Small metalworking shops and trade schools weld brackets, frames and gates in short runs, and good welders are hard to find. They need a six-axis arc welding robot arm that comes as one package with torch, wire feeder and power source. They choose it from a dealer's catalogue, bolt it to a shop floor and look after it themselves with ordinary hand tools.

The control cabinet and pendant already exist. The cabinet has 220 V servo drives, and its two leads end in plugs for MS3102 receptacles 32-7P (power) and 28-21S (signal). The robot works indoors among dust, spatter and splashes, at 5 to 40 °C.

The maker is a small machine-building shop. Its boring heads reach 130 mm, and wider seats come out looser. No single piece may need a tool dearer than about €3,000.

| Need | Target or limit |
|---|---|
| Volume | 300 a year |
| Payload | 6 kg, centred up to 80 mm ahead of the tool flange and 80 mm off its axis |
| Reach, first axis to wrist centre | 1500 mm |
| Turn about the base | at least 150° each way |
| Speed of the three main axes | at least 150°/s |
| Repeatability | ±0.1 mm |
| Mass of the package with a full spool | at most 250 kg |
| Foot | fits a floor plate 450 mm square; connections may overhang |
| Welding | 350 A at 60 % duty, 1.2 mm wire, three-phase 380 V |
| Wire | 15 kg spool, D270 to ISO 544 |
| Tool flange | ISO 9409-1-40-4-M6 |
| Torch connection | Euro connector |
| Protection of the arm | IP54 |
| Works cost without cabinet | aim €8,000 |

## Design

**What loads the arm**

The worst static case is, within a few per cent, the arm stretched out level. I estimate the lower arm at 12 kg, elbow 20, feeder 6, forearm 7, wrist 2.5, and add the 6 kg payload. About the shoulder axis J2 that gives 9.81 × (12 × 0.33 + 26 × 0.66 + 7 × 1.1 + 2.5 × 1.31 + 6 × 1.5) ≈ 403 N m. This figure decides where everything heavy goes.

At the wrist the payload's centre lies 112 + 80 mm ahead of J5 and 80 mm off the axis, a lever of 208 mm. That is 12.2 N m, or about 13 with the wrist's own weight.

**Where spool and feeder ride**

A spool on the elbow would give the wire the shortest way. Spool and holder weigh about 17 kg, which adds 110 N m at J2 and takes it to 513 N m, past the 490 N m that the drive gives continuously. The spool therefore rides on the turret, and a conduit leads the wire up.

The feeder could sit on the turret too, but its torch cable would then have to span both links, over 1.3 m. On the elbow the feeder costs 39 N m, which J2 has, and the torch cable is 910 mm long.

**Solid wrist, torch cable outside**

A hollow wrist would hide the 22 mm torch cable. It needs a hollow last reducer. The hollow unit that I use at J4 has a 32 mm bore and a 115 mm flange, while the whole wrist body is 72 mm wide, and the J6 motor would have to move aside with a further gear stage. At the cost aim, the solid wrist wins. The price is that programs must keep J4 and J6 well inside their full turns.

**Links and reach**

The shoulder axis stands 190 mm ahead of J1. The lower arm is 655 mm, and the forearm runs 638 mm at a 150 mm offset. Reach is 190 + 655 + √(638² + 150²) = 1500.4 mm. With a forearm of 635 mm it would fall 2.5 mm short.

**Six drives from four motor sizes**

All motors are bought servos with brake and absolute encoder. J1 and J2 share one type, apart from J1's shaft seal, and J5 and J6 share another, which keeps purchasing and spares cheap.

| Axis | Motor | Reduction | Worst static need, N m | Continuous, N m |
|---|---|---|---|---|
| J1 | 1.5 kW | 94.6 | none, vertical axis | 380 |
| J2 | 1.5 kW | 121 | 403 | 490 |
| J3 | 750 W | 108 | about 110 | 215 |
| J4 | 200 W | 75 | 13 | 33 |
| J5 | 100 W | 75 | 13 | 16 |
| J6 | 100 W | 80 | 4.7 | 7.8 |

J1 only accelerates. At full stretch I estimate 59 kg m² for links and load, so its 1140 N m peak gives up to 19 rad/s² and reaches 175°/s in about 0.16 s, the rotor's own inertia left out.

J2 and J3 have motor, adapter and cycloidal reducer in one line, and the reducer's bearings carry the link. J1 can't be built so, because the cables must rise through its middle. It has a hollow reducer, with the motor 80 mm to one side driving a 60-tooth gear from a 20-tooth pinion. J4 and J5 use toothed belts, which leave the forearm's centre free for leads and keep the J5 motor out of the wrist.

**Iron below the shoulder, aluminium above**

J2 has 87 N m in hand, or 13 kg at the elbow. Iron is 2.7 times as heavy as aluminium, so the large links beyond the shoulder are cast in A356. The pedestal is grey iron, where mass does no harm. The turret is ductile iron, with walls mostly about 7 mm thick.

At J2's peak of 1450 N m the lower arm's waist, a rounded box of about 66 × 140 mm with 7 mm walls, sees about 18 MPa. The forearm tube, 94 mm across with a 5 mm wall, sees 21 MPa even if it takes J3's whole 610 N m peak. Sand-cast A356 yields at about 80 MPa even without heat treatment, so both plain sections hold; fatigue at their flanges, holes and hub openings has yet to be worked out.

The foot is 400 mm square. J2's peak over the 373 mm from the far edge to the outer anchors pulls 3.9 kN, shared by two M16. An upright arm also thrusts sideways at shoulder height, which must be added before the anchors are chosen. Four of the eight anchor holes are tapped M20 for lifting eyes.

**Shapes for a shop with patterns and folding tools**

At 300 a year, die casting tools for links of this size would break the tooling limit. Welded links would need many fitted pieces and stress relief before boring. Sand castings need only patterns and cores. They ask for draft, fairly even walls and 2 to 3 mm of stock on machined faces. Boxes are laser-cut and folded, and some small plastic pieces inside the arm are printed.

The J1, J2 and J3 reducers' casings sit in seats wider than 130 mm, so those get 0.15 mm of play. On the smaller spigots a 0.04 mm fit centres the link, and one diamond pin clocks it. The pin's relieved head gives way along the radius, so pin and spigot don't fight.

**Leads that survive the turning**

The welding cable is 70 mm²; 350 A at 60 % duty heats it like 271 A steady, or 3.9 A/mm². It forms the core of a 34 mm harness. This lies in a loop just above the pedestal's floor and rises through J1 in an acetal liner of 40 mm bore. About a metre is free to twist, so 165° of turn is about 165° a metre. The liner is pressed 0.2 mm tight into its steel sleeve. Cooling from 20 to 5 °C takes only about 0.07 mm of that, but acetal creeps, the more so beside a warm cable. Whether the grip lasts isn't shown; the liner's flange needs a screw or pin against turning.

Free loops outside the castings serve J2 and J3. The wrist's leads lie in a slack spiral in the forearm tube. At J5 the last two leads become flat cables coiled four turns, which bend rather than twist.

**Torch and welding current**

The torch hangs on a bought shock sensor. A laminate flange parts it from the wrist, and no screw or pin touches both. The feeder stands on a 3 mm acetal sheet, with bushes round its screws, and ends in the Euro socket. The power source is a folded box with a bought inverter, transformer and choke for 350 A, and two 120 mm fans behind the heat sink.

**Building it and getting back in**

The J2, J3 and J6 drives are built on the bench and slid in whole. Locating pins of the links are pressed into bare pieces, so no reducer bearing takes the pressing force. Assembly runs from pedestal to turret, J2, lower arm, elbow, forearm and wrist; then harness, covers, torch, feeder and spool.

With the rear cover, hatch and belt off, the J4 motor comes out backward under the drive tube. The connector plate comes out fully wired on its service loop. Grease goes in at nipples outside the castings on J1 to J3.

**Check against the brief**

- Volume, 300 a year, with no tool above €3,000: not costed; patterns, laser cutting and bought drives serve both.
- Payload 6 kg: met on estimated masses; J2 (403 of 490 N m) and J5 (13 of 16 N m) are the closest.
- Reach 1500 mm: met, 1500.4 mm.
- Turn 150°: met, 165° each way; a lug meets a renewable buffer at about 171°.
- Speed 150°/s: met, 175°/s or more. At full speed the J2 and J3 motors run at 3530 and 3330 rpm, above their 3000 rpm rating point, so long fast moves need a heat test.
- Repeatability ±0.1 mm: to be tested, and in doubt. J1's gear play alone can take 0.16 mm of the 0.2 mm band; the play of all six axes has to be summed first.
- Mass 250 kg: estimated at 220 kg, but open until the pieces' masses are summed.
- Foot on a 450 mm plate: met, 400 mm; the connector box overhangs.
- Welding 350 A at 60 %: to be tested. The swan neck is rated for it; the torch cable, with 50 mm² of copper, is the doubtful piece. It carries 5.4 A/mm², and needs more copper if it runs too hot.
- Spool, tool flange, Euro connector and cabinet receptacles: met, with D270, four M6 on a 40 mm circle, a Euro socket, 32-7P and 28-21S.
- Upkeep with hand tools: screws, belts and grease need keys, spanners and a grease gun. The torch cable's crimp and band clamp need more, so spares must come ready crimped, with pincers for the clamp.
- 5 to 40 °C: to be tested.
- IP54: to be tested. Several covers seat metal to metal, and those joints are the doubtful ones; they need gaskets or sealant, which the model lacks. The open harness loops also need a sleeve against spatter.
- Cost €8,000: not costed. Repeated motors, the solid wrist, sand castings and folded sheet serve it.

Known weak spots: J2 to J6 have no hard stop and rely on the controller. If that fails, J2 or J3 can swing the arm past its range and into someone, so both must get hard stops before the robot is released for building. That need is still missed, and the model below lacks these stops. Beside the shoulder hub a stop has a lever of only about 0.1 m, so J2's peak and the arm's weight, 1450 + 403 N m, press on it with about 18.5 kN. The stretched arm, about 39 kg m² round J2, brings another 180 J at 175°/s, and the lower arm's wall is only 7 mm thick there. Where the stops of both axes stand, what gives way to take the blow, and how much thicker the castings must be behind them has to be worked out. The J1 gears have 0.2 mm of backlash at 60 mm radius, which leaves about 0.16 mm of lost motion at full reach when J1 reverses, so their teeth must be cut closer. The harness loops stand well out on the far side and need clear space.

design.py (build123d, millimetres) builds the pieces and their assembly, and ends with product, the parts list, where each made piece names the folder of its shop programs. Its other words: bodies: what moves as one, the first standing still; joins: how the copies of a body hold; joints: a tree, each at 0 in the pose drawn; stops: copies that meet at the end of a range; couples: gears, screws, belts and cables; cables: drawn only; order: each copy with the way it comes from, and how far; show: about six seconds of the product at work; stands: false if it is held, hung or bolted down; mounted: what a wall, door or bench holds; yearly: how many are made in a year; spec: the ratings, loads, sizes and flows of such a product; drives: what moves each axis; tools: tool points with their payload. Part 1 of 7:

FILE: design.py
"""A six-axis arc welding robot with torch, wire feeder, spool and power source."""

import math
from functools import cache
from typing import NamedTuple

from build123d import *


X, Y, Z = Vector(1, 0, 0), Vector(0, 1, 0), Vector(0, 0, 1)

# ---------------------------------------------------------------- axes and pose
J2_X, J2_Z = -190, 494
ARM_L = 655  # J2 to J3
ELBOW_RISE = 150  # J3 to the forearm's axis
FOREARM_L = 638  # J3 to J5, along the forearm
FLANGE_X = -112  # J5 to the tool flange
ARM_LEAN, FOREARM_DIP, WRIST_DIP = 44, 8, 41

WORLD = Location()
SHOULDER = Pos(J2_X, 0, J2_Z)
ARM = SHOULDER * Rot(0, ARM_LEAN - 90, 0)
ELBOW = Pos((ARM * Pos(ARM_L, 0, 0)).position) * Rot(0, -FOREARM_DIP, 0)
FOREARM = ELBOW * Pos(0, 0, ELBOW_RISE)
FORK = FOREARM * Pos(-FOREARM_L, 0, 0)
WRIST = FORK * Rot(0, -WRIST_DIP, 0)

# ---------------------------------------------------------------- shop sizes
STOCK, RIM_STOCK = 3, 2  # machining stock on castings and on the rims of covers
SPOT = 2  # depth of spot faces
DRAFT = 1  # degrees
LEAD = 0.5  # lead-in chamfer of seats and spigots
PLAY = 0.04  # between spigot and seat; it comes off the spigot, unless that is a bought unit's
WIDE_PLAY = 0.15  # in seats too large for the boring head
BEARING_FIT = 0.015  # ground m5 seat over its bearing's bore
GLUE_PLAY = 0.03  # for retaining compound round a bearing
BEARING_FLOAT = 1  # under the outer ring of a support bearing, as the reducer alone locates its shaft
PITCH = {2: 0.4, 3: 0.5, 4: 0.7, 5: 0.8, 6: 1, 8: 1.25, 10: 1.5, 20: 2.5}
CLEAR = {3: 3.4, 4: 4.5, 5: 5.5, 6: 6.6, 8: 9, 10: 11}
CAP_HEAD = {2: (3.8, 1.5), 3: (5.5, 2.5), 4: (7, 3), 5: (8.5, 4), 6: (10, 5), 8: (13, 6), 10: (16, 8)}  # ISO 4762: head, key
BUTTON_HEAD = {3: (5.7, 1.65, 2), 4: (7.6, 2.2, 2.5), 5: (9.5, 2.75, 3), 6: (10.5, 3.3, 4)}  # ISO 7380: head, height, key
SUNK_HEAD = {5: (11.2, 3.1, 3)}  # ISO 10642: head, height, key
GASKET_T, GASKET_GAP = 2, 1.6  # as cut and as squeezed
ORING_CORD, GROOVE_W, GROOVE_H = 2, 2.7, 1.6
CLINCH_HOLE, WASHER_M6 = 6.4, (12, 1.6, 6.4)  # ISO 7089: outside, thickness, bore
TOOTH_WASHER, NYLON_WASHER = (10, 1, 5.3), (9, 0.8, 4.3)  # DIN 6798 A for M5, as tightened; nylon for M4
CARRIER_PIN, FLANGE_PIN, WRIST_PIN = (6, 16), (4, 10), (3, 8)  # one pin clocks each link
PIN_FIT, PIN_LAND, PIN_RELIEF = 0.012, 0.25, 30  # a diamond pin's p6 shank over its hole; its lands in diameters, and the angle of its flats
ZERO_HOLE = (4, 5)  # a pair on each axis lines up at its zero, and takes the two pins of a setting gauge


# ---------------------------------------------------------------- bought drives
class Servo(NamedTuple):
    side: float
    pcd: float
    screw: int
    flange_t: float
    pilot_d: float
    shaft_d: float
    shaft_l: float
    key: float
    end_screw: int
    stator_l: float
    brake_l: float
    encoder_l: float
    plug_h: float
    tapped: bool = False


class Reducer(NamedTuple):
    flange_d: float
    flange_t: float
    pcd: float
    n: int
    screw: int
    pilot_d: float
    pilot_l: float
    body_d: float
    body_l: float
    out_d: float
    out_z: float
    out_pcd: float
    out_angles: tuple
    out_screw: int
    in_d: float
    in_from: float
    in_to: float
    bore: float = 0  # hollow units
    in_pcd: float = 0
    in_screw: int = 0
    pin: tuple = ()  # the output's dowel: diameter, length, angle on the screw circle
    grease: tuple = ()  # radius and angle of the inlet in the output, then of the outlet in the case


class Socket(NamedTuple):
    """An MS3102 box-mounting receptacle, and where it sits on the connector plate."""

    at: tuple
    flange: float
    span: float
    screw: int
    barrel_d: float
    thread_d: float


def evenly(n, start=0):
    return tuple(start + 360 * k / n for k in range(n))


SERVO_PILOT_L = 3
SERVO_100 = Servo(100, 115, 8, 13, 95, 19, 44, 6, 6, 108, 38, 26, 16)
SERVO_80 = Servo(80, 90, 5, 8, 70, 19, 35, 6, 5, 88, 36, 25, 12)
SERVO_60 = Servo(60, 70, 4, 8, 50, 11, 30, 4, 4, 62, 32, 22, 5, tapped=True)
SERVO_40 = Servo(40, 46, 4, 5, 30, 8, 25, 3, 3, 56, 26, 18, 6)

RED_1 = Reducer(222, 22, 208, 8, 8, 182, 22, 192, 43, 176, 48, 152, (45, 60, 120, 135, 225, 240, 300, 315), 10, 76, -10, 58, 56, 66, 4, (*CARRIER_PIN, 180))
RED_2 = Reducer(183, 22, 168, 16, 8, 136, 8, 152, 58, 125, 64, 100, evenly(12), 10, 32, -24, 46, pin=(*CARRIER_PIN, 15), grease=(33, 135, 45, 112.5))
RED_3 = Reducer(133, 18, 123, 16, 5, 100, 8, 112, 50, 94, 56, 74, evenly(10), 8, 30, -20, 40, pin=(*CARRIER_PIN, 90), grease=(22, 18, 35, 270))
RED_4 = Reducer(115, 9, 102, 12, 4, 90, 27, 90, 17, 76, 21, 57, evenly(12), 4, 56, -34, -5, 32, 46, 3, (*FLANGE_PIN, 15))
RED_5 = Reducer(78, 7, 70, 8, 3, 0, 0, 62, 15.5, 48, 22, 36, evenly(8), 3, 10, -17, 10, pin=(*WRIST_PIN, 22.5))
RED_6 = Reducer(72, 7, 64, 8, 3, 38, 5, 54, 24, 45, 28, 34, evenly(8, 22.5), 3, 14, -14, 20, pin=(*WRIST_PIN, 0))
RATIO_1, RATIO_2, RATIO_3, RATIO_4, RATIO_5, RATIO_6 = 32.54, 121, 108, 50, 50, 80
J6_RING = (50, 12, 2.5)  # the screws that hold the J6 unit together: circle, count, depth of their notches


class Adapter(NamedTuple):
    """The plate between a servo and its reducer; z = 0 is the reducer's seat."""

    servo: Servo
    reducer: Reducer
    flange_t: float
    boss_d: float
    length: float
    seal_d: float
    seal_w: float
    thread_l: float
    outlet_z: float = 0  # the spent grease leaves here


ADAPTER_2 = Adapter(SERVO_100, RED_2, 12, 148, 30, 47, 7, 14, -20)
ADAPTER_3 = Adapter(SERVO_80, RED_3, 9, 111, 26, 47, 7, 10, -17)
ADAPTER_6 = Adapter(SERVO_40, RED_6, 4, 54, 19, 24, 6, 7)
GREASE_WAY, OUTLET_L, OUTLET_HOLE, J1_DRAIN_R = 5, 44, 10, 60  # the outlet's hexagon stands clear of its hole
J1_OUTLET_L, GREASE_TUBE_D = 12, 6  # J1's grease is piped to the far walls: in at the turret, out at the pedestal
GREASE_ELBOW, BULKHEAD = (10, 13, 13, 21), (10, 14, 12, 18)  # across flats, body, height of the tube's axis, reach; thread, across flats, head, stem

MODULE, PINION_TEETH, GEAR_TEETH, BACKLASH = 2, 20, 60, 0.1
BELT_PITCH = 3  # HTD 3M
J4_TEETH, J4_BELT_TEETH, J4_BELT_W, J4_CENTRES = (48, 32), 82, 9, 62.53
J5_TEETH, J5_BELT_TEETH, J5_BELT_W, J5_CENTRES = (36, 24), 113, 6, 124.37
PULLEY_HUB_L, PULLEY_RIM_T, BELT_ROOM = 6.5, 1, 1.2

# ---------------------------------------------------------------- pedestal
FOOT_W, FOOT_R, FOOT_T, FOOT_RELIEF_W, FOOT_RELIEF = 400, 45, 24, 120, 4
ANCHOR_A, ANCHOR_B, ANCHOR_D, ANCHOR_SPOT_D = 173, 131, 18, 36  # spot faces for ISO 7089 M16 washers
PEDESTAL_R, PEDESTAL_H, PEDESTAL_PARTING = 170, 246, 20
PEDESTAL_WALL, PEDESTAL_FLOOR, DRAIN_PCD, GATE_X = 8, 13, 150, 110
BOX_X, BOX_W, BOX_TOP, BOX_BLEND = 285, 196, 243, 20
WINDOW_W, WINDOW_Z = 144, (38, 212)
J1_SEAT_Z = 205
BUFFER_X, BUFFER_SIZE, BUFFER_NECK = 202, (36, 28, 30), 5
BUFFER_TANG, BUFFER_FREE, BUFFER_GRIP = (32, 18, 6), 20, 30  # the tang yields at about 21 kN and takes a 260 J runaway in 20 degrees of bend
BUFFER_BOSS, BUFFER_SCREW_Z, PEDESTAL_EARTH_Y = (230, 52, 188), 204, 17  # rear face, width, underside
BUFFER_THREAD_L = 16
RISER_D, RISER_RING_R, RISER_BEND_R = 34, 13, 54  # the round harness under J1: the welding cable is its core, the other leads lie in a ring
FLOOR_LOOP_R, FLOOR_LOOP_Z, FLOOR_LOOP_ANGLES = RISER_BEND_R * (1 + math.sqrt(2)), 40, (45, 315)  # from the base clamp to where it turns in
SERVICE_LOOP_AT, SERVICE_LOOP_R, SERVICE_LOOP_PITCH = (223, 0, 103), 50, 40  # behind the connector plate
BASE_CLAMP_SIZE, BASE_CLAMP_SPAN = (44, 20, 50), 30
PLATE_T, PLATE_W, PLATE_Z = 5, 180, (24, 234)
LEAD_SOCKETS = ((-28, 58), (-28, 102), (32, 92))  # y, z: current, control, gas
POWER_SOCKET, SIGNAL_SOCKET = Socket((36, 143), 57.2, 44.45, 4, 47.6, 50.8), Socket((-36, 143), 50.8, 39.7, 3, 41.3, 44.45)  # shells 32 and 28: neither takes the other's plug
HARNESS_SOCKETS, SOCKET_T, SOCKET_BEHIND = (POWER_SOCKET, SIGNAL_SOCKET), 3.2, 14
BASE_EARTH_AT, LUG_T = (32, 52), 1
BOARD_T, BATTERY_STAND, PANEL_STAND = 1.6, 12, 25
BATTERY_BOARD_SIZE, BATTERY_BOARD_AT, BATTERY_AT = (70, 44), (-28, 188), (42, 190)
CELL_D, CELL_L, CELL_Z = 14.5, 50.5, 9  # IEC 14505
BOARD_HOLE_IN, BATTERY_BOARD_PLUG = 4, 26

# ---------------------------------------------------------------- turret
TURRET_R, TURRET_BOTTOM, TURRET_DISC_TOP = 172, 249, 292
NECK_R, NECK_NEAR, NECK_FAR, NECK_TOP, NECK_BLEND = 163, -118, 84, 406, 9
TURRET_WALL, TURRET_BOSS_D = 7, 12  # the bosses of the covers' screws are slim, so that they freeze with the wall
BARREL_R, BARREL_NEAR, BARREL_FAR = 110, -150, 97
LOBE = (54, -94, 45)  # from J2: x, z, radius
BACK_X, BACK_TOP = -78, 550
RIB_X, RIB_W, RIB_OUT, RIB_TAPER = -25, 28, 22, 14
RIB_ROOM = (25, 102, 344)  # the rib is hollow from inside: width, height, middle
STOP_LUG = (200, 28, 22)  # reach, width, height
J1_OUT_Z = J1_SEAT_Z + RED_1.out_z
CARRIER_RING_R = RED_1.out_d / 2 + 7  # the ring under the disc that sits on J1's output
J1_MOTOR_X, J1_MOTOR_Z = MODULE * (PINION_TEETH + GEAR_TEETH) / 2, 312
DECK_Z, CHAMBER_D, CHAMBER_TOP, PINION_ROOM_D, PINION_ROOM_Z = 300, 128, 290, 52, 259
GEAR_W, PINION_W, PINION_L, PINION_HUB_D, GEAR_HUB_D, END_PLATE = 18, 20, 41, 30, 86, (26, 3)
J1_SLEEVE_D, J1_SLEEVE_BORE, J1_SLEEVE_PILOT, J1_SLEEVE_Z = 52, 46, 54, (176, 304)  # its lower end and its seat
J1_SLEEVE_FLANGE, J1_SLEEVE_FLAT, J1_SLEEVE_PCD, J1_SLEEVE_CONE = (76, 5), 29, 64, (48.3, 5)  # the cone is DIN 3760's lead-in for the seal
J1_RING_DEPTH, J1_RING_LEAD = 7, (1.2, 30)  # the sleeve's O-ring under its seat; length and angle of the lead-in for it
J1_LINER_BORE, J1_LINER_FLANGE, J1_LINER_LIP, J1_LINER_SEAT, J1_BUSH_L = 40, (54, 2), 10, (25, 0.2), 20  # its lip stands out under the sleeve; its seat's length and interference
J1_GREASE_PCD, J1_GREASE_ANGLES = 100, (170, 250)  # inlet and vent
J2_SEAT_Y = 61
TURRET_PORT, PORT_D = (0, 355), 52  # x, z of the harness outlet
BRACKET_Y, BRACKET_PAD, BRACKET_SPAN = -121, (68, 378), (52, 16)
BRACKET_HOLES = [(BRACKET_PAD[0] + i * BRACKET_SPAN[0] / 2, BRACKET_PAD[1] + j * BRACKET_SPAN[1] / 2) for i in (-1, 1) for j in (-1, 1)]
COVER_FRONT, COVER_TOP, COVER_SLOPE, COVER_WALL = -76, 550, 15, 4
COVER_SCREWS, COVER_LEDGE, NOTCH_R = ((30, -108), (0, 74), (152, 0)), 8, 7
CAP_Y = (BARREL_NEAR, -182, -215)  # seam, start of the bevel, face
CAP_SCREW_R, CAP_SCREW_ANGLES, CAP_LEDGE, CAP_WALL = 100, (75, 170, 250, 345), 12, 4

# ---------------------------------------------------------------- lower arm
ARM_FACE, ARM_PARTING = 100, 134
HUB_R, HUB_BACK = (108, 80), (182, 168)
HUB_ROOM_R, HUB_FLOOR, HUB_WALL = (76, 56), (141, 132), 14  # the wall feeds the cover's ring
ARM_WALL, ARM_EDGE_R = 7, 13
ARM_ROWS = ((25, 98, -100, 168), (146, 82, -89, 170), (267, 69, -80, 170), (388, 63, -77, 168), (509, 64, -77, 165), (630, 71, -74, 160))  # x, front, back, far face
MARK_LUG = (82, 26, 6)  # angle on the hub, width, height
HUB_COVER_T, HUB_COVER_RIM = 3, 15
TIE_X, TIE_DROP, TIE_SIZE, TIE_WINDOW, TIE_SPAN = 40, 20, (12, 56, 29.5), (46, 16), 30  # harness clamp under each hub cover
J3_SEAT_Y = 62

# ---------------------------------------------------------------- elbow
ELBOW_W, ELBOW_FRONT, ELBOW_REAR, ELBOW_EDGE_R = 136, -102, 122, 14
ELBOW_WALL = 6
COLLAR_D, COLLAR_X = 146, -117
ELBOW_BARREL_R, ELBOW_NEAR, ELBOW_FAR = 83, -125, 97
ELBOW_CAP_Y, ELBOW_CAP_R, ELBOW_CAP_SCREW_R, ELBOW_CAP_LEDGE = -185, 80.7, 74, 16
ELBOW_TOP = ELBOW_RISE + ELBOW_W / 2
ELBOW_PORT, ARM_END_ANGLE = (-56, 171), 80  # x, z of the harness inlet, ahead of where the lower arm ends its sweep
ROOF_PORT, ROOF_PORT_D, FEEDER_PAD = (-38, 14), 38, (24, 172, 106)  # x, y of the welding leads' way up into the feeder; the pad's middle, length, width
LEAD_D, LEAD_PITCH = ((8, 6, 5), (5, 4, 4)), (5.6, 6.4)  # power and encoder leads of J1 and J2, of J3, of the wrist
# Current, control, gas, shock sensor: diameter, place in the arm's bundle, place in the feeder's floor
WELD_LEADS = ((15, -14.5, 0, 0, -5), (6, -4.6, 4, -7, 4.5), (6, -4.6, -4, 7, 4.5), (3, 4.3, -6.3, 0, 8))
SERVO_LEADS_AT = 9.9  # their middle in the arm's bundle
RISER_ANGLES = ((226, 143, 83, 58, 35, 12), (196, 173, 295, 314, 332, 351), (0, 111, 258, 279))  # places in the ring: power and encoder leads of J1 to J6, welding leads
REAR_OPENING, REAR_SCREW = (106, 118), (59, 42)
HATCH_W, HATCH_SILL, HATCH_RIM = 76, 52, 12  # the rear opening reaches down to let the J4 motor out
HATCH_X, HATCH_TOP, HATCH_T, HATCH_SCREW_Z = 106, 84.5, 2, 72  # its lid lies in the corner between the web and the box's floor
REAR_COVER_T, REAR_DOME_D, REAR_DOME_H = 6, 108, 28
J4_SEAT_X, J4_PLATE_X, J4_PLATE_T, J4_PLATE_W, J4_PLATE_H = -100, 62, 10, 100, 58
J4_PLATE_SCREW, J4_PLATE_PIN, SLOT_TRAVEL = (43, 14), (5, 18), 2
J4_PIN_SLOT_L = 6  # the second dowel stands in a slot that points at the first
J4_SLIDE_SIZE, J4_SLIDE_T, J4_EAR_H, J4_EAR_SCREWS = (64, 63), 4, 26, (12, 25)  # the motor's own plate; its slots above the motor's axis
SHROUD_D, SHROUD_BELL, SHROUD_WALL, SHROUD_FLANGE, SHROUD_SCREW = 46, (66, 13, 12), 2.5, (68, 56, 4), (29, 23)  # the drive tube's guard; its bell's diameter, length and cone
WRIST_PLUG_AT, WRIST_PLUG_SIZE, WRIST_PLUG_SPAN = (88, 186), (32, 24, 16), 18  # on the far wall, inside
J4_BEARING, SLEEVE_BEARING = (35, 47, 7), (20, 27, 4)  # 6807, 6704
DRIVE_TUBE_BORE, DRIVE_TUBE_END, DRIVE_FLANGE_T = 25, 94, 6
J4_SLEEVE_D, J4_SLEEVE_BORE, J4_SLEEVE_END, J4_SLEEVE_FLANGE, J4_SLEEVE_PCD = 22, 17, 98, (44, 3), 34

# ---------------------------------------------------------------- forearm
J4_HUB_X = (-132, -118)
TUBE_D, TUBE_WALL = 94, 5
TUBE_REAR = (130, 10, 112, 12, 5, 76)  # flange, thickness, screw circle, screws, thread, spigot
TUBE_FRONT = (114, 8, 104, 12, 4, 76)
SPIGOT_L, TUBE_END_BORE = 4, 68
SPIRAL_R, SPIRAL_PITCH, SPIRAL_TURNS = 30, 40, 3  # the wrist's leads in the tube
FORK_END = 222
TUBE_X = (FORK_END - FOREARM_L, J4_HUB_X[0])

# ---------------------------------------------------------------- wrist
FORK_HALF, FORK_GAP, FORK_HEAD_R, FORK_HALF_H, FORK_SIDE_END, FORK_CROTCH = 58, 38, 58, 49, 205, 84
FORK_SCREWS = ((-49, 0), (95, 42), (95, -42), (195, 41), (195, -41))
SIDE_COVER_T, SIDE_COVER_H, SIDE_COVER_WALL = 5, 20, 3.5
BULGE_BASE, BULGE_TOP, BULGE_BLEND = (45, 34, 172), (37, 26, 146), 6  # head radius, half height, end
J5_SEAT_Y, J5_PLATE_Y, J5_PLATE_T = -54, -46, 4
J5_PLATE_SIZE, J5_PLATE_SCREW = (68, 62), (27, 24)
J5_BEARING, J5_BEARING_Y = (60, 78, 10), 42  # 6812
TRUNNION_SPIGOT_D, TRUNNION_PCD, TRUNNION_BORE, TRUNNION_LIP = 45, 52, 22, (64, 2)
COIL_R, COIL_WALL, COIL_H, COIL_TURNS, FLAT_LEAD_T = (20, 32), 1.5, 13.5, 4, 0.5  # J6's flat leads lie coiled between a hub and a cup under the far cover
COIL_ENTRY, COIL_EXIT, COIL_EXIT_R, COIL_SLOT = 66, 70, 8, 1.4  # angles at which they come into the cup and leave into the hub
COIL_TAIL, COIL_SCREW, COIL_HUB_BORE, COIL_HUB_PCD, COIL_GRIP = (50, 9, 6), (49, 6), 20, 30, 4
J6_PLUG_X, J6_PLUG_SIZE, J6_PLUG_SPAN = 80, (20, 26, 12), 34
BODY_FRONT, BODY_REAR, BODY_HALF_W, BODY_HALF_H, BODY_HUB_R = -66, 60, 36, 45, 50
BODY_ROOM, BODY_COVER_T, BODY_COVER_SCREW = (50, 64), 3, (29, 39)
J6_SEAT_X = BODY_FRONT - ADAPTER_6.flange_t
TOOL_D, TOOL_PCD, TOOL_RECESS, TOOL_PIN = 50, 40, (25, 4), 6  # ISO 9409-1-40-4-M6

# ---------------------------------------------------------------- torch
MOUNT_D, MOUNT_T, SENSOR_PCD = 60, 14, 51
SENSOR_D, SENSOR_END, SENSOR_FLANGE_T = 40, -196, 5
PIVOT_X, PIVOT_R, TORCH_ARM_T, TORCH_ARM_W, PIVOT_PIN_Z = -238, 13, 10, 18, 11
TORCH_Z, CLAMP_L, CLAMP_W, CLAMP_H, CLAMP_SCREW_Y, CLAMP_GAP = 102, 26, 38, 28, 13.5, 1.5
NECK_D, NECK_START, NECK_BEND_X, NECK_BEND, NECK_BEND_R, NECK_END_L = 16, -212, -357, 30, 60, 60
NECK_SLEEVE_D, CURRENT_TUBE_D, NECK_BORE = 14, 12, 7  # an insulating sleeve parts the live tube from the outer one
NECK_THREAD, NECK_THREAD_L, NECK_KEY, NECK_KEY_R = (18, 1.5), 11, (4, 8), 7.5  # the shank in the clamp, and its key pin
HOLDER_THREAD, HOLDER_THREAD_L, CONTACT_NOSE = (12, 1), 10, (10.8, 4)  # on both ends of the current tube, whose plain nose seats on metal
COLLAR_GAP, TORCH_SEAL = 0.5, (10.5, 1, 4)  # no joint bears on the insulation; the gas seal's bore and cord, and the length that it adds
TORCH_BODY_D, TORCH_BODY_L, TORCH_CABLE_D, TORCH_JACKET_D = 24, 28, 22, 16
TORCH_TAIL, TAIL_SLOT, TAIL_BAND = (20, 38), (4.5, 16), (19.2, 7, 1.5)  # under the boot; the band's seat, its width and the rim behind it
CABLE_HEAD, CABLE_FLATS = (16, 19), (14, 6)
CRIMP, FERRULE_D, NIPPLE = (13, 2, 9.5, 12), 15, (7, 8, 9, 5.6)  # the ferrule's seat and the land for 50 mm2 of strands; the core tube's nipple, its barb, length and bore
LINER_D = 4.5  # spiral liner for 1.2 mm wire
NOZZLE_D, NOZZLE_L, NOZZLE_BANDS, NECK_COLLAR_L, NOZZLE_THREAD = 20, 80, ((11, 21), (39, 53)), 2, (14, 1)

# ---------------------------------------------------------------- wire feeder
FEEDER_L, FEEDER_W, FEEDER_H, FEEDER_BEVEL = 271, 184, 208, 26
FEEDER_X, INSULATOR_T = -64, 3
SHEET_T, BEND_R = 1.5, 1.5
FEEDER = ELBOW * Pos(FEEDER_X, 0, ELBOW_TOP + INSULATOR_T)
FEEDER_FEET = tuple((x, y) for x in (-25, 95) for y in (-42, 42))  # on the elbow
BUSH_HOLE, BUSH_FLANGE = 9, (14, 1.5)  # keep the screws off the tray
WIRE_Y, WIRE_Z, EURO_HOLE_D, CONDUIT_HOLE_D, SPARE_HOLE = -32, 102, 62, 12.5, (-58, 24, 24)
HINGE_X, HINGE_L, HINGE_LEAF, HINGE_D, HINGE_SCREW = (56, 208), 74, 20, 8, (24, 12.5)
LATCH_X, LATCH_Z, LATCH_SIZE, LATCH_TRAVEL = 135, 33, (30, 48), 7
DRIVE_WALL_Y, DRIVE_X, DRIVE_SCREW, DRIVE_MOTOR_D = -14, 120, (62, 36), 66
ROLL_D, ROLL_SPAN, ROLL_PINION_D, ROLL_PINION_DROP = 30, 50, 22, 24
FEEDER_PORT, GROMMET_HOLE, VALVE_AT = (ROOF_PORT[0] - FEEDER_X, ROOF_PORT[1]), 32, (225, 56)

# ---------------------------------------------------------------- spool
SPOOL_X, SPOOL_Z, SPOOL_D, SPOOL_W, SPOOL_BORE, SPOOL_PIN_R = 158, 537, 270, 100, 50.5, 44.5  # D270, with the smallest bore of ISO 544
BRACKET_T, GUARD_T, GUARD_R, GUARD_W, GUARD_ARC = 8, 5, 168, 113, (72, 323)
SPINDLE_D, SPINDLE_L, SPINDLE_FLANGE, SPINDLE_PCD, SPINDLE_PILOT, SPINDLE_STUD = 20, 75, (44, 13), 32, (16, 4), (10, 21)
GUARD_SCREWS = ((-55, -35), (-8, -65), (-72, -104))
HUB_D, HUB_TAPER = 50, (3, 5)
CONDUIT_WAY, CONDUIT_AT, CONDUIT_LEG = 68, (122, -90, 70), (28, 4)  # the wire's heading; the coupling along it, across it and above the bracket; the leg's width and thickness
CONDUIT_THREAD, COUPLING_L, COUPLING_STEM = (12, 1), 18, 11
HUB_FLANGE, HUB_THREAD, SPOOL_CAP = (110, 10), (36, 2), (64, 8)
DRAG_SPRING, DRAG_COILS, FRICTION_T, DRAG_WASHER = (28, 3, 26, 36), 4, 1, (30, 2.5, 10.5)  # outside, wire, fitted, free; the nut sets it between 100 and 190 N

# ---------------------------------------------------------------- power source
SOURCE = Pos(680, -26, 37)
SOURCE_L, SOURCE_W, SOURCE_H, SOURCE_FRONT, SOURCE_CHIN = 590, 278, 413, 26, (20, 120)
LID_T, LID_SKIRT, LID_SCREWS_X, LID_SCREW_DROP = 2, 36, (53, 295, 537), 20
SIDE_FLANGE, POST_LEGS, POST_Z = 66, (38, 18), (5, 409)
AIR_SLOT, AIR_SLOT_PITCH, AIR_SLOTS = (8, 18), 12, 19  # behind each louvre, too narrow for a finger
VENT_AT, VENT_SIZE, VENT_LAP, VENT_D, VENT_PITCH = (119, 165), (106, 258), 6, 5, 10
FEET_X, FEET_Y, FOOT_SIZE = (103, 503), 86, (44, 48)
HANDLE_X, HANDLE_SPAN, HANDLE_H, HANDLE_FOOT = (62, 522), 160, 55, 12
LOUVRE_Z, LOUVRE_PITCH, LOUVRE_N, LOUVRE_W = 122, 33, 6, 266
SOURCE_SOCKETS = ((-56, 52), (20, 52), (85, 52))  # y, z: current, control, gas
METER_AT, METER_SIZE = (58, 358), (58, 66)
LAMPS_Y, LAMPS_Z, LAMP_HOLE_D, KNOBS_Y, KNOBS_Z = (-4, -28, -52, -76), 384, 6.4, (-18, -66), 342
PANEL_BOARD_SIZE, PANEL_BOARD_AT = (120, 76), (-42, 360)
PANEL_BOARD_PLUGS = ((38, -28), (-40, -28), (52, 8))  # to inverter, control socket and meter
FAN_SIZE, FAN_SPAN, FAN_HOLE, FANS_Z, FAN_WIRE = 120, 105, 114, (68, 189), 1.6  # two fans cover the whole heat sink
SUPPLY_SIZE, SUPPLY_SPAN, SUPPLY_Z = (180, 52, 40), 150, 277
MAINS_SWITCH_AT, MAINS_GLAND_AT, SOURCE_EARTH_AT = (-45, 340), (70, 340), (100, 295)
EARTH_STUD, NUT_M5, NUT_M6 = (5, 16), (5, 8, 4.7), (6, 10, 5.2)  # a press-in stud; ISO 4032
RETURN_AT, GAS_INLET_AT = (-100, 52), (100, 52)  # on the rear panel
FUSES_AT, FUSES_SIZE, FUSES_SPAN = (5, 345), (54, 78, 58), 60
CONTACTOR_AT, CONTACTOR_SIZE, CONTACTOR_SPAN = (-95, 345), (45, 76, 87), 60
MODULES = {"Inverter": (410, 0, (220, 150, 290)), "Transformer": (230, 20, (130, 150, 170)), "Choke": (105, 0, (80, 110, 120))}  # x, y, size


# ---------------------------------------------------------------- sketch and feature helpers
def facing(way, at=(0, 0, 0)):
    """The plane through at whose normal is way."""
    return Plane(Vector(at), x_dir=Y if abs(way.X) > 0.9 else X, z_dir=way)


def side_plane(y):
    """The plane at y on which a sketch's x and y are the piece's x and z."""
    return Plane.XZ.offset(-y)


def polar(r, angle):
    return r * math.cos(math.radians(angle)), r * math.sin(math.radians(angle))


def ring(at, way, pcd, angles):
    return [facing(way, at).from_local_coords((*polar(pcd / 2, a), 0)) for a in angles]


def four(at, way, a, b):
    return [facing(way, at).from_local_coords((i * a, j * b, 0)) for i, j in ((1, 1), (-1, 1), (-1, -1), (1, -1))]


def polygon(points):
    return Face(Wire.make_polygon([(x, y, 0) for x, y in points]))


def rounded(w, h, r, at=(0, 0)):
    with BuildSketch() as sketch:
        with Locations(at):
            if w == h == 2 * r:
                Circle(r)
            elif min(w, h) == 2 * r:
                SlotOverall(max(w, h), 2 * r, rotation=0 if w > h else 90)
            elif r:
                RectangleRounded(w, h, r)
            else:
                Rectangle(w, h)
    return sketch.face()


def wrapped(circles, inset=0, hollow=None):
    """The outline drawn tight round circles (x, y, r), anticlockwise; hollow bows the first run inward."""
    circles = [(Vector(x, y), r - inset) for x, y, r in circles]
    runs, edges = [], []
    for (a, ra), (b, rb) in zip(circles, circles[1:] + circles[:1]):
        out = math.degrees(math.atan2((b - a).Y, (b - a).X) - math.acos((ra - rb) / (b - a).length))
        runs.append((a + Vector(polar(ra, out)), b + Vector(polar(rb, out)), out))
    for k, (start, end, out) in enumerate(runs):
        (centre, r), (_, before, came) = circles[k], runs[k - 1]
        edges.append(Edge.make_three_point_arc(before, centre + Vector(polar(r, came + (out - came) % 360 / 2)), start))
        bowed = hollow and k == 0
        edges.append(Edge.make_three_point_arc(start, (start + end) / 2 - Vector(polar(hollow, out)), end) if bowed else Edge.make_line(start, end))
    return Face(Wire(edges))


def keyhole(r, half_h, end, corner):
    """A round head with a straight tail."""
    with BuildSketch() as sketch:
        Circle(r)
        Rectangle(end, 2 * half_h, align=(Align.MIN, Align.CENTER))
        fillet(sketch.vertices().group_by(Axis.X)[-1], corner)
        fillet([v for v in sketch.vertices() if 1 < v.X < r], 20)
    return sketch.face()


def strip(line, t=SHEET_T, r=BEND_R):
    """The section of a folded sheet: its thickness lies left of line, each corner is a bend."""
    line = [Vector(p) for p in line]
    ways = [(b - a).normalized() for a, b in zip(line, line[1:])]
    lefts = [Z.cross(w) for w in ways]
    other = [p + (a + b) * (t / (1 + a.dot(b))) for p, a, b in zip(line, lefts[:1] + lefts, lefts + lefts[-1:])]
    face = Face(Wire.make_polygon(line + other[::-1]))
    for k in range(1, len(line) - 1):
        turns_left = ways[k - 1].cross(ways[k]).Z > 0
        for point, radius in ((line[k], r + t * turns_left), (other[k], r + t * (not turns_left))):
            face = face.fillet_2d(radius, [face.vertices().sort_by_distance(point)[0]])
    return face


def prism(face, plane, a, b, mode=Mode.ADD):
    """Extrudes a sketch on plane from a to b along its normal."""
    return extrude(plane.offset(a) * face, b - a, dir=plane.z_dir, mode=mode)


def drafted(face, plane, length, mode=Mode.ADD, taper=DRAFT):
    """Extrudes a sketch from plane, narrowing as it goes; a negative length goes against the normal."""
    face, way = plane * face, plane.z_dir * math.copysign(1, length)
    return extrude(face if face.normal_at().dot(way) > 0 else -face, abs(length), taper=taper, mode=mode)


def turned(profile, plane=Plane.XY, mode=Mode.ADD):
    """Revolves (radius, height) points about the plane's normal; a third number rounds that corner."""
    face = polygon([p[:2] for p in profile])
    for p in profile:
        if len(p) > 2:
            face = face.fillet_2d(p[2], [face.vertices().sort_by_distance((p[0], p[1], 0))[0]])
    return revolve(plane.location * Plane.XZ.location * face, Axis(plane.origin, plane.z_dir), mode=mode)


def rod(d, a, b, plane=Plane.XY, mode=Mode.ADD):
    return prism(rounded(d, d, d / 2), plane, a, b, mode)


def block(x, y, z, mode=Mode.ADD, r=0):
    return prism(rounded(x[1] - x[0], y[1] - y[0], r, (sum(x) / 2, sum(y) / 2)), Plane.XY, *z, mode)


def notch(at, way, outward, r, height, mode=Mode.SUBTRACT):
    """A screw's notch in a cover, open toward outward; it widens along way."""
    plane, wide = Plane(Vector(at), x_dir=outward, z_dir=way), r + height * math.tan(math.radians(1.5 * DRAFT))
    return loft([plane.offset(h) * rounded(30 + 2 * w, 2 * w, w, (15, 0)) for h, w in ((0, r), (height, wide))], ruled=True, mode=mode)


def eased(profile, *corners, c=LEAD):
    """The profile with a chamfer at each of these corners."""
    points = []
    for k, p in enumerate(profile):
        near = [(Vector(q) - Vector(p)).normalized() * c + Vector(p) for q in (profile[k - 1], profile[(k + 1) % len(profile)])]
        points += [(round(v.X, 3), round(v.Y, 3)) for v in near] if k in corners else [p]
    return points


class Holes(NamedTuple):
    """Holes of one size; points are their mouths, way leads out. Kinds: through, blind, tap, tap through, ream, ream through, sink."""

    points: list
    way: Vector
    d: float
    depth: float
    kind: str = "through"

    @property
    def drill(self):
        """Diameter and depth of the drilled hole."""
        if self.kind == "tap":
            return round(self.d - PITCH[self.d] + 0.001, 1), self.depth + 3 * PITCH[self.d]
        if self.kind == "tap through":
            return round(self.d - PITCH[self.d] + 0.001, 1), self.depth
        if self.kind.startswith("ream"):
            return round(self.d - (0.2 if self.d <= 13 else 0.5), 1), self.depth + 0.5 * (self.kind == "ream")
        return self.d, self.depth

    def cutters(self):
        r, (d, deep), above = self.d / 2, self.drill, 0 if self.kind == "sink" else 0.5
        end = [(d / 2, -self.depth), (d / 2, -deep), (0, -deep - 0.3 * d)] if self.kind in ("tap", "ream") else [(0, -self.depth - 0.3 * d * (self.kind == "blind"))]
        section = Plane.XZ * polygon([(0, above), (r, above), (r, -self.depth), *end])
        return [facing(self.way, p) * Solid.revolve(section, 360, Axis.Z) for p in self.points]

    def reversed(self, thickness):
        """The same through holes, seen from the other face."""
        return Holes([Vector(p) - self.way * thickness for p in self.points], -self.way, self.d, thickness)

    def screws(self, frame, grip):
        """Places of the screws that go into these holes through grip."""
        return [frame * facing(self.way, Vector(p) + self.way * grip).location for p in self.points]

    def threads(self):
        return [{"male": False, "d": self.d, "pitch": PITCH[self.d], "from": list(Vector(p)), "to": list(Vector(p) - self.way * self.depth)} for p in self.points]


class Pocket(NamedTuple):
    """A machined face or seat: its floor's middle, the way out, a diameter or (w, h, r), and the height cleared. mouth: height of the lead-in chamfer."""

    at: tuple
    way: Vector
    size: object
    height: float = STOCK + 2
    mouth: float = 0

    @property
    def shape(self):
        return self.size if isinstance(self.size, tuple) else (self.size, self.size, self.size / 2)

    def cutters(self):
        plane = facing(self.way, self.at)
        cutters = [plane * Solid.extrude(rounded(*self.shape), Z * self.height)]
        if self.mouth:
            cutters.append(plane.offset(self.mouth - LEAD - 1) * Solid.make_cone(self.size / 2 - 1, self.size / 2 + LEAD, LEAD + 1))
        return cutters


def pin_hole(pin, at, way, pcd, angle, through=0):
    """The reamed hole for one half of a dowel; way leads out of the face that it clocks."""
    return Holes(ring(at, way if sum(way) > 0 else -way, pcd, (angle,)), way, pin[0], through or pin[1] / 2 + 0.5, "ream through" if through else "ream")


def output_pin_hole(red, at, way, through=0):
    return pin_hole(red.pin, at, way, red.out_pcd, red.pin[2], through)


def zero_hole(at, way, through=0):
    return Holes([at], way, ZERO_HOLE[0], through or ZERO_HOLE[1], "ream through" if through else "ream")


def radial(plane, r, angle, z=0):
    """A point at r and angle about the plane's normal, and the way out from it."""
    return plane.from_local_coords((*polar(r, angle), z)), plane.from_local_coords(polar(1, angle)) - plane.origin


def outlet_hole(adapter, case, r, turn=0):
    """The way for a grease outlet through the barrel of radius r round this adapter."""
    at, way = radial(case, r, adapter.reducer.grease[3] + turn, adapter.outlet_z)
    return Holes([at], way, OUTLET_HOLE, r - adapter.boss_d / 2)


def spanner_flats(across, z, height):
    return [Pocket((j * (across / 2 + 6), 0, z), Z, (12, 22, 5), height) for j in (-1, 1)]


def hollowed(skin, room):
    with BuildPart() as casting:
        add(skin)
        add(room, mode=Mode.SUBTRACT)
    return casting.part


def machine(*features):
    """Cuts holes and pockets into the piece that is being built."""
    for feature in features:
        add(feature.cutters(), mode=Mode.SUBTRACT)


# ---------------------------------------------------------------- pedestal
ANCHORS = [(i * a, j * b, 0) for i, j in ((1, 1), (-1, 1), (-1, -1), (1, -1)) for a, b in ((ANCHOR_A, ANCHOR_B), (ANCHOR_B, ANCHOR_A))]
PLATE_MID = sum(PLATE_Z) / 2
PLATE_HOLES = [(BOX_X, j * (PLATE_W / 2 - 8), PLATE_MID + k * (PLATE_Z[1] - PLATE_MID - 12)) for j in (-1, 1) for k in (-1, 0, 1)]
BUFFER_FLOOR = PEDESTAL_H - BUFFER_FREE - BUFFER_GRIP
BASE_CLAMP = Rot(0, 0, FLOOR_LOOP_ANGLES[0]) * Pos(FLOOR_LOOP_R, 0, PEDESTAL_FLOOR)
BASE_CLAMP_THREADS = Holes([(i * BASE_CLAMP_SPAN / 2, 0, 0) for i in (-1, 1)], -Z, 6, 9, "tap")
J1_DRAIN_Z = J1_SEAT_Z - RED_1.pilot_l - GREASE_ELBOW[2]


def pedestal_radius(z):
    return PEDESTAL_R - (z - FOOT_T) * math.tan(math.radians(DRAFT))


PEDESTAL_CUTS = {
    "pads": Pocket((0, 0, 0), -Z, (FOOT_W + 20, FOOT_W + 20, 10)),
    "gate flat": Pocket((GATE_X, FOOT_W / 2 + 11, FOOT_T), -Z, (54, 24, 10), FOOT_T + 1),
    "drain holes": Holes(ring((0, 0, FOOT_RELIEF), Z, DRAIN_PCD, evenly(6)), -Z, CLEAR[6], PEDESTAL_FLOOR - FOOT_RELIEF),
    "anchor holes": Holes(ANCHORS[::2], -Z, ANCHOR_D, FOOT_T),
    "lifting threads": Holes(ANCHORS[1::2], -Z, 20, FOOT_T, "tap through"),  # for four eye bolts; the M16 anchors pass through them
    "clamp holes": Holes([place.position for place in BASE_CLAMP_THREADS.screws(BASE_CLAMP, PEDESTAL_FLOOR - FOOT_RELIEF)], -Z, CLEAR[6], PEDESTAL_FLOOR - FOOT_RELIEF),
    "rim": Pocket((0, 0, PEDESTAL_H), Z, 2 * PEDESTAL_R + 10),
    "buffer pad": Pocket((BUFFER_X, 0, PEDESTAL_H), Z, (70, 60, 12)),
    "reducer seat": Pocket((0, 0, J1_SEAT_Z), Z, RED_1.flange_d + 20),
    "reducer pilot": Pocket((0, 0, J1_SEAT_Z - 29), Z, RED_1.pilot_d + WIDE_PLAY, 31, 29),
    "reducer threads": Holes(ring((0, 0, J1_SEAT_Z), Z, RED_1.pcd, evenly(RED_1.n, 180 / RED_1.n)), Z, RED_1.screw, 16, "tap"),
    "buffer relief": Pocket((BUFFER_X, 0, PEDESTAL_H - BUFFER_FREE), Z, (BUFFER_SIZE[0], BUFFER_SIZE[1] + 4, BUFFER_TANG[2] + 1), BUFFER_FREE + 1),
    "buffer socket": Pocket((BUFFER_X, 0, BUFFER_FLOOR), Z, (BUFFER_TANG[0] + WIDE_PLAY, BUFFER_TANG[1] + WIDE_PLAY, BUFFER_TANG[2] + WIDE_PLAY / 2), BUFFER_GRIP + 1),
    "buffer screw hole": Holes([(BUFFER_BOSS[0], 0, BUFFER_SCREW_Z)], X, CLEAR[6], BUFFER_BOSS[0] - BUFFER_X - BUFFER_TANG[0] / 2 + 1),
    "earth thread": Holes([(BUFFER_BOSS[0], PEDESTAL_EARTH_Y, BUFFER_SCREW_Z)], X, 5, 10, "tap"),
    "zero hole": zero_hole((0, pedestal_radius(PEDESTAL_H - 12), PEDESTAL_H - 12), Y, PEDESTAL_WALL + 2),
    "grease outlet": Holes([(0, pedestal_radius(J1_DRAIN_Z - BULKHEAD[1] / 2), J1_DRAIN_Z)], Y, BULKHEAD[0], PEDESTAL_WALL + 1, "tap through"),
    "anchor spot faces": Holes([(x, y, FOOT_T + 1) for x, y, _ in ANCHORS], Z, ANCHOR_SPOT_D, SPOT + 1, "sink"),
    "plate threads": Holes(PLATE_HOLES, X, 5, 9, "tap"),
}

@cache
def pedestal_skin():
    parting, top = Plane.XY.offset(PEDESTAL_PARTING), PEDESTAL_H + STOCK
    with BuildSketch() as plan:  # the connector box blends into the drum
        rear = BOX_X + STOCK + 3
        add(rounded(rear - 60, BOX_W, 8, ((rear + 60) / 2, 0)))
        Circle(PEDESTAL_R - 0.3)
        fillet([v for v in plan.vertices() if abs(v.Y) > 1 and v.X < PEDESTAL_R], BOX_BLEND)
    with BuildPart() as box:
        drafted(plan.face(), parting, BOX_TOP - PEDESTAL_PARTING)
        fillet(box.edges().group_by(Axis.Z)[-1], 3)
    with BuildPart() as skin:
        foot = rounded(FOOT_W, FOOT_W, FOOT_R)
        drafted(foot, parting, FOOT_T - PEDESTAL_PARTING, taper=35)
        drafted(foot, parting, -PEDESTAL_PARTING - STOCK, taper=2)
        half = FOOT_RELIEF_W / 2
        relief = polygon([(-half - 8, -STOCK - 1), (half + 8, -STOCK - 1), (half, FOOT_RELIEF), (-half, FOOT_RELIEF)])
        for plane in (Plane.XZ, Plane.YZ):
            prism(relief, plane, -FOOT_W, FOOT_W, Mode.SUBTRACT)
        turned([(0, -STOCK - 1), (PEDESTAL_R - 4, -STOCK - 1), (PEDESTAL_R - 12, FOOT_RELIEF), (0, FOOT_RELIEF)], mode=Mode.SUBTRACT)
        turned([(0, FOOT_T - 2), (PEDESTAL_R + 14, FOOT_T - 2), (PEDESTAL_R + 14, FOOT_T), (PEDESTAL_R, FOOT_T, 10), (pedestal_radius(top), top), (0, top)])
        add(box.part)
        drafted(rounded(BUFFER_SIZE[0] + 10, BUFFER_SIZE[1] + 12, 6, (BUFFER_X, 0)), Plane.XY.offset(BOX_TOP - 1), top - BOX_TOP + 1, taper=10)
        well, seat = pedestal_radius(top) - PEDESTAL_WALL, RED_1.flange_d / 2 + 5  # the well that the reducer stands in
        turned([(0, J1_SEAT_Z + STOCK), (seat, J1_SEAT_Z + STOCK), (seat + 4, J1_SEAT_Z - 4), (well - 2, J1_SEAT_Z - 4, 6), (well, top + 1), (0, top + 1)], mode=Mode.SUBTRACT)
    return skin.part


@cache
def pedestal_casting():
    deck, seat, pilot, inside = J1_SEAT_Z - 14, J1_SEAT_Z - 27, RED_1.pilot_d / 2 - STOCK, BOX_W / 2 - 12
    floor, roof = PEDESTAL_PARTING + PEDESTAL_WALL, BOX_TOP - PEDESTAL_WALL
    with BuildSketch() as plan:  # above the deck the room follows the drum, so that the wall stays even
        Rectangle(BOX_X, 2 * inside, align=(Align.MIN, Align.CENTER))
        Circle(pedestal_radius(deck), mode=Mode.SUBTRACT)
        fillet(plan.vertices().group_by(Axis.X)[0], 4)
    with BuildPart() as room:  # in the connector box
        prism(plan.face(), Plane.XY, floor, roof)
        prism(rounded(2 * inside, roof - floor, 8, (0, (roof + floor) / 2)), Plane.YZ, 110, BOX_X - 16, Mode.INTERSECT)
        prism(rounded(2 * inside, seat - 2 - floor, 8, (0, (seat - 2 + floor) / 2)), Plane.YZ, 110, BOX_X - 16)
    with BuildPart() as casting:
        add(pedestal_skin())
        low, high = (pedestal_radius(z) - PEDESTAL_WALL for z in (PEDESTAL_FLOOR, deck))
        turned([(0, PEDESTAL_FLOOR), (low, PEDESTAL_FLOOR, 8), (high, deck, 8), (122, deck, 4), (114, seat), (pilot, seat), (pilot, PEDESTAL_H), (0, PEDESTAL_H)], mode=Mode.SUBTRACT)
        add(room.part, mode=Mode.SUBTRACT)
        prism(rounded(WINDOW_W, WINDOW_Z[1] - WINDOW_Z[0], 8, (0, sum(WINDOW_Z) / 2)), Plane.YZ, BOX_X - 20, BOX_X + 20, Mode.SUBTRACT)
        rear, width, low = BUFFER_BOSS
        prism(rounded(width, BOX_TOP - 1 - low, 5, (0, (BOX_TOP - 1 + low) / 2)), Plane.YZ, PEDESTAL_R - PEDESTAL_WALL, rear)  # boss of the buffer
        block((BOX_X, BOX_X + 20), (-BOX_W, BOX_W), (0, PEDESTAL_H), Mode.SUBTRACT)  # the gasket's face stands against the core
    return casting.part


@cache
def make_pedestal():
    with BuildPart() as pedestal:
        add(pedestal_casting())
        machine(*PEDESTAL_CUTS.values())
    return pedestal.part


BUFFER_THREAD = Holes([(BUFFER_TANG[0] / 2, 0, BUFFER_SCREW_Z - PEDESTAL_H)], X, 6, BUFFER_THREAD_L, "tap")
BUFFER_HEAD, BUFFER_SHANK = rounded(*BUFFER_SIZE[:2], 3), rounded(*BUFFER_TANG)


def make_j1_buffer():
    """J1's hard stop: its tang stands in a socket of the pedestal, whose top is z = 0, and is renewed after a runaway."""
    with BuildPart() as buffer:
        prism(BUFFER_HEAD, Plane.XY, BUFFER_NECK, BUFFER_SIZE[2])
        prism(BUFFER_SHANK, Plane.XY, BUFFER_FLOOR - PEDESTAL_H, BUFFER_NECK)
        machine(BUFFER_THREAD)
    return buffer.part


# ---------------------------------------------------------------- turret
def on_shoulder(y):
    return (J2_X, y, J2_Z)


def cap_points(y):
    return [(x, y, z) for x, z in (polar(CAP_SCREW_R, a) for a in CAP_SCREW_ANGLES)]


J1_MOTOR_AT = (J1_MOTOR_X, 0, J1_MOTOR_Z)
J1_BOLTS = ring((0, 0, J1_OUT_Z), Z, RED_1.out_pcd, RED_1.out_angles)
J2_STEP_Y = J2_SEAT_Y - ADAPTER_2.flange_t
J1_GREASE_PORTS = ring((0, 0, DECK_Z), Z, J1_GREASE_PCD, J1_GREASE_ANGLES)
J1_PILOT_DEPTH = SERVO_PILOT_L + GROOVE_H  # an O-ring lies under the motor's pilot
J1_MOUTH_R = J1_SLEEVE_PILOT / 2 + J1_RING_LEAD[0] * math.tan(math.radians(J1_RING_LEAD[1]))
TURRET_CUTS = {
    "underside": Pocket((0, 0, TURRET_BOTTOM), -Z, 2 * TURRET_R + 12),
    "carrier seat": Pocket((0, 0, J1_OUT_Z), -Z, RED_1.out_d + WIDE_PLAY, 6, J1_OUT_Z - TURRET_BOTTOM),
    "gear chamber": Pocket((0, 0, CHAMBER_TOP), -Z, CHAMBER_D, CHAMBER_TOP - TURRET_BOTTOM),
    "sleeve bore": Pocket((0, 0, J1_SLEEVE_Z[1] + STOCK + 1), -Z, J1_SLEEVE_PILOT, J1_SLEEVE_Z[1] + STOCK + 2 - CHAMBER_TOP),
    "pin hole": output_pin_hole(RED_1, (0, 0, J1_OUT_Z), -Z),
    "sleeve seat": Pocket((J1_SLEEVE_FLAT - J1_SLEEVE_FLANGE[0] / 2 + 2.5, 0, J1_SLEEVE_Z[1]), Z, (J1_SLEEVE_FLANGE[0] - 4, J1_SLEEVE_FLANGE[0] + 8, 11), STOCK + 1),
    "sleeve threads": Holes(ring((0, 0, J1_SLEEVE_Z[1]), Z, J1_SLEEVE_PCD, (75, 180, 285)), Z, 5, 8.5, "tap"),
    "carrier screw holes": Holes(J1_BOLTS, -Z, CLEAR[RED_1.out_screw], DECK_Z - J1_OUT_Z),
    "motor pad": Pocket(J1_MOTOR_AT, Z, (116, 116, 12)),
    "motor pilot": Pocket((J1_MOTOR_X, 0, J1_MOTOR_Z - J1_PILOT_DEPTH), Z, SERVO_100.pilot_d, J1_PILOT_DEPTH + 1),
    "pinion room": Pocket((J1_MOTOR_X, 0, PINION_ROOM_Z), Z, PINION_ROOM_D, J1_MOTOR_Z - 3 - PINION_ROOM_Z),
    "screw spot faces": Holes([(p.X, p.Y, J1_MOTOR_Z + 1) for p in J1_BOLTS], Z, 18, J1_MOTOR_Z + 3 - DECK_Z, "sink"),
    "motor threads": Holes(ring(J1_MOTOR_AT, Z, SERVO_100.pcd, evenly(4, 45)), Z, SERVO_100.screw, 14, "tap"),
    "cover threads": Holes([(x, y, NECK_TOP) for x, y in COVER_SCREWS], Z, 5, 12, "tap"),
    "barrel end": Pocket(on_shoulder(BARREL_FAR), Y, 2 * BARREL_R + 10),
    "reducer seat": Pocket(on_shoulder(J2_STEP_Y), Y, RED_2.flange_d + WIDE_PLAY, BARREL_FAR - J2_STEP_Y + 1, BARREL_FAR - J2_STEP_Y),
    "motor way": Pocket(on_shoulder(J2_STEP_Y - 27), Y, ADAPTER_2.boss_d + 2, 28),
    "harness outlet": Pocket((TURRET_PORT[0], NECK_FAR - TURRET_WALL - 1, TURRET_PORT[1]), Y, PORT_D, TURRET_WALL + 2),
    "reducer threads": Holes(ring(on_shoulder(J2_STEP_Y), Y, RED_2.pcd, evenly(RED_2.n, 180 / RED_2.n)), Y, RED_2.screw, 14, "tap"),
    "cap face": Pocket((J2_X, BARREL_NEAR, J2_Z - 16), -Y, (236, 266, 10)),
    "bracket pad": Pocket((BRACKET_PAD[0], BRACKET_Y, BRACKET_PAD[1]), -Y, (96, 64, 10)),
    "cap threads": Holes([Vector(p) + Vector(J2_X, 0, J2_Z) for p in cap_points(BARREL_NEAR)], -Y, 5, 10, "tap"),
    "bracket threads": Holes([(x, BRACKET_Y, z) for x, z in BRACKET_HOLES], -Y, 6, 11, "tap through"),
    "grease ports": Holes(J1_GREASE_PORTS, Z, 6, DECK_Z - CHAMBER_TOP + 1, "tap through"),
    "grease inlet": Holes([(J1_GREASE_PORTS[0].X, NECK_FAR, DECK_Z + GREASE_ELBOW[2])], Y, BULKHEAD[0], TURRET_WALL, "tap through"),
    "grease outlet": outlet_hole(ADAPTER_2, facing(Y, on_shoulder(J2_SEAT_Y)), BARREL_R),
    "J1 zero hole": zero_hole((0, TURRET_R, TURRET_BOTTOM + 12), Y, 10),
    "J2 zero hole": zero_hole((J2_X, BARREL_FAR - 8, J2_Z - BARREL_R + 2), -Z),
}


def neck_outline(inset=0, front=-NECK_R, r=NECK_R):
    with BuildSketch() as sketch:
        Circle(r - inset)
        with Locations((front + inset, NECK_NEAR + inset)):
            Rectangle(2 * NECK_R + 10, NECK_FAR - NECK_NEAR - 2 * inset, align=(Align.MIN, Align.MIN), mode=Mode.INTERSECT)
        fillet([v for v in sketch.vertices() if abs(v.Y) > 1], 14 - min(inset, 9))
    return sketch.face()


def teardrop(inset=0):
    return wrapped([(0, 0, BARREL_R), LOBE], inset)


@cache
def turret_skin():
    middle, shoulder, bottom = side_plane(0), side_plane(0).shift_origin(on_shoulder(0)), TURRET_BOTTOM - STOCK
    with BuildPart() as back:  # the wall that the motor cover stands against
        outline = rounded(BACK_X - J2_X - 40, BACK_TOP - NECK_TOP + 20, 10, ((BACK_X + J2_X + 40) / 2 + 1.5, (BACK_TOP + NECK_TOP - 20) / 2))
        drafted(outline, middle, -NECK_NEAR - 1)
        drafted(outline, middle, -NECK_FAR + 1)
    with BuildPart() as rib:
        drafted(rounded(RIB_W + 8, NECK_TOP - TURRET_DISC_TOP + 10, 12, (RIB_X, (NECK_TOP + TURRET_DISC_TOP - 18) / 2)), side_plane(NECK_NEAR + 1), RIB_OUT, taper=RIB_TAPER)
        fillet(rib.faces().sort_by(Axis.Y)[0].edges(), 6)
    with BuildPart() as skin:
        turned([(0, bottom), (TURRET_R, bottom), (TURRET_R, TURRET_DISC_TOP - 3, 7), (0, TURRET_DISC_TOP + 3)])
        prism(neck_outline(front=-NECK_R - 5, r=NECK_R - NECK_BLEND - 2), Plane.XY, TURRET_DISC_TOP - 6, NECK_TOP - 10)
        fillet([e for e in skin.edges(Select.NEW) if abs(e.center().Z - TURRET_DISC_TOP) < 5], NECK_BLEND)  # the neck's sides blend into the disc
        prism(neck_outline(front=-NECK_R - 5), Plane.XY, TURRET_DISC_TOP - 6, NECK_TOP)
        drafted(teardrop(), shoulder, -BARREL_NEAR + STOCK)
        drafted(teardrop(), shoulder, -NECK_FAR + 6)
        turned([(0, 1), (BARREL_R - 0.3, 1), (BARREL_R - 2.2, BARREL_FAR + STOCK), (0, BARREL_FAR + STOCK)], facing(Y, on_shoulder(0)))
        add(back.part)
        add(rib.part)
        drafted(rounded(BRACKET_SPAN[0] + 18, 40, 6, BRACKET_PAD), side_plane(NECK_NEAR + 1), NECK_NEAR + 1 - BRACKET_Y + STOCK, taper=8)
        reach, width, height = STOP_LUG
        for way in (1, -1):
            drafted(rounded(50, height, 8, (25 - reach, TURRET_BOTTOM + 1 + height / 2)), middle, way * width / 2, taper=4)
    return skin.part
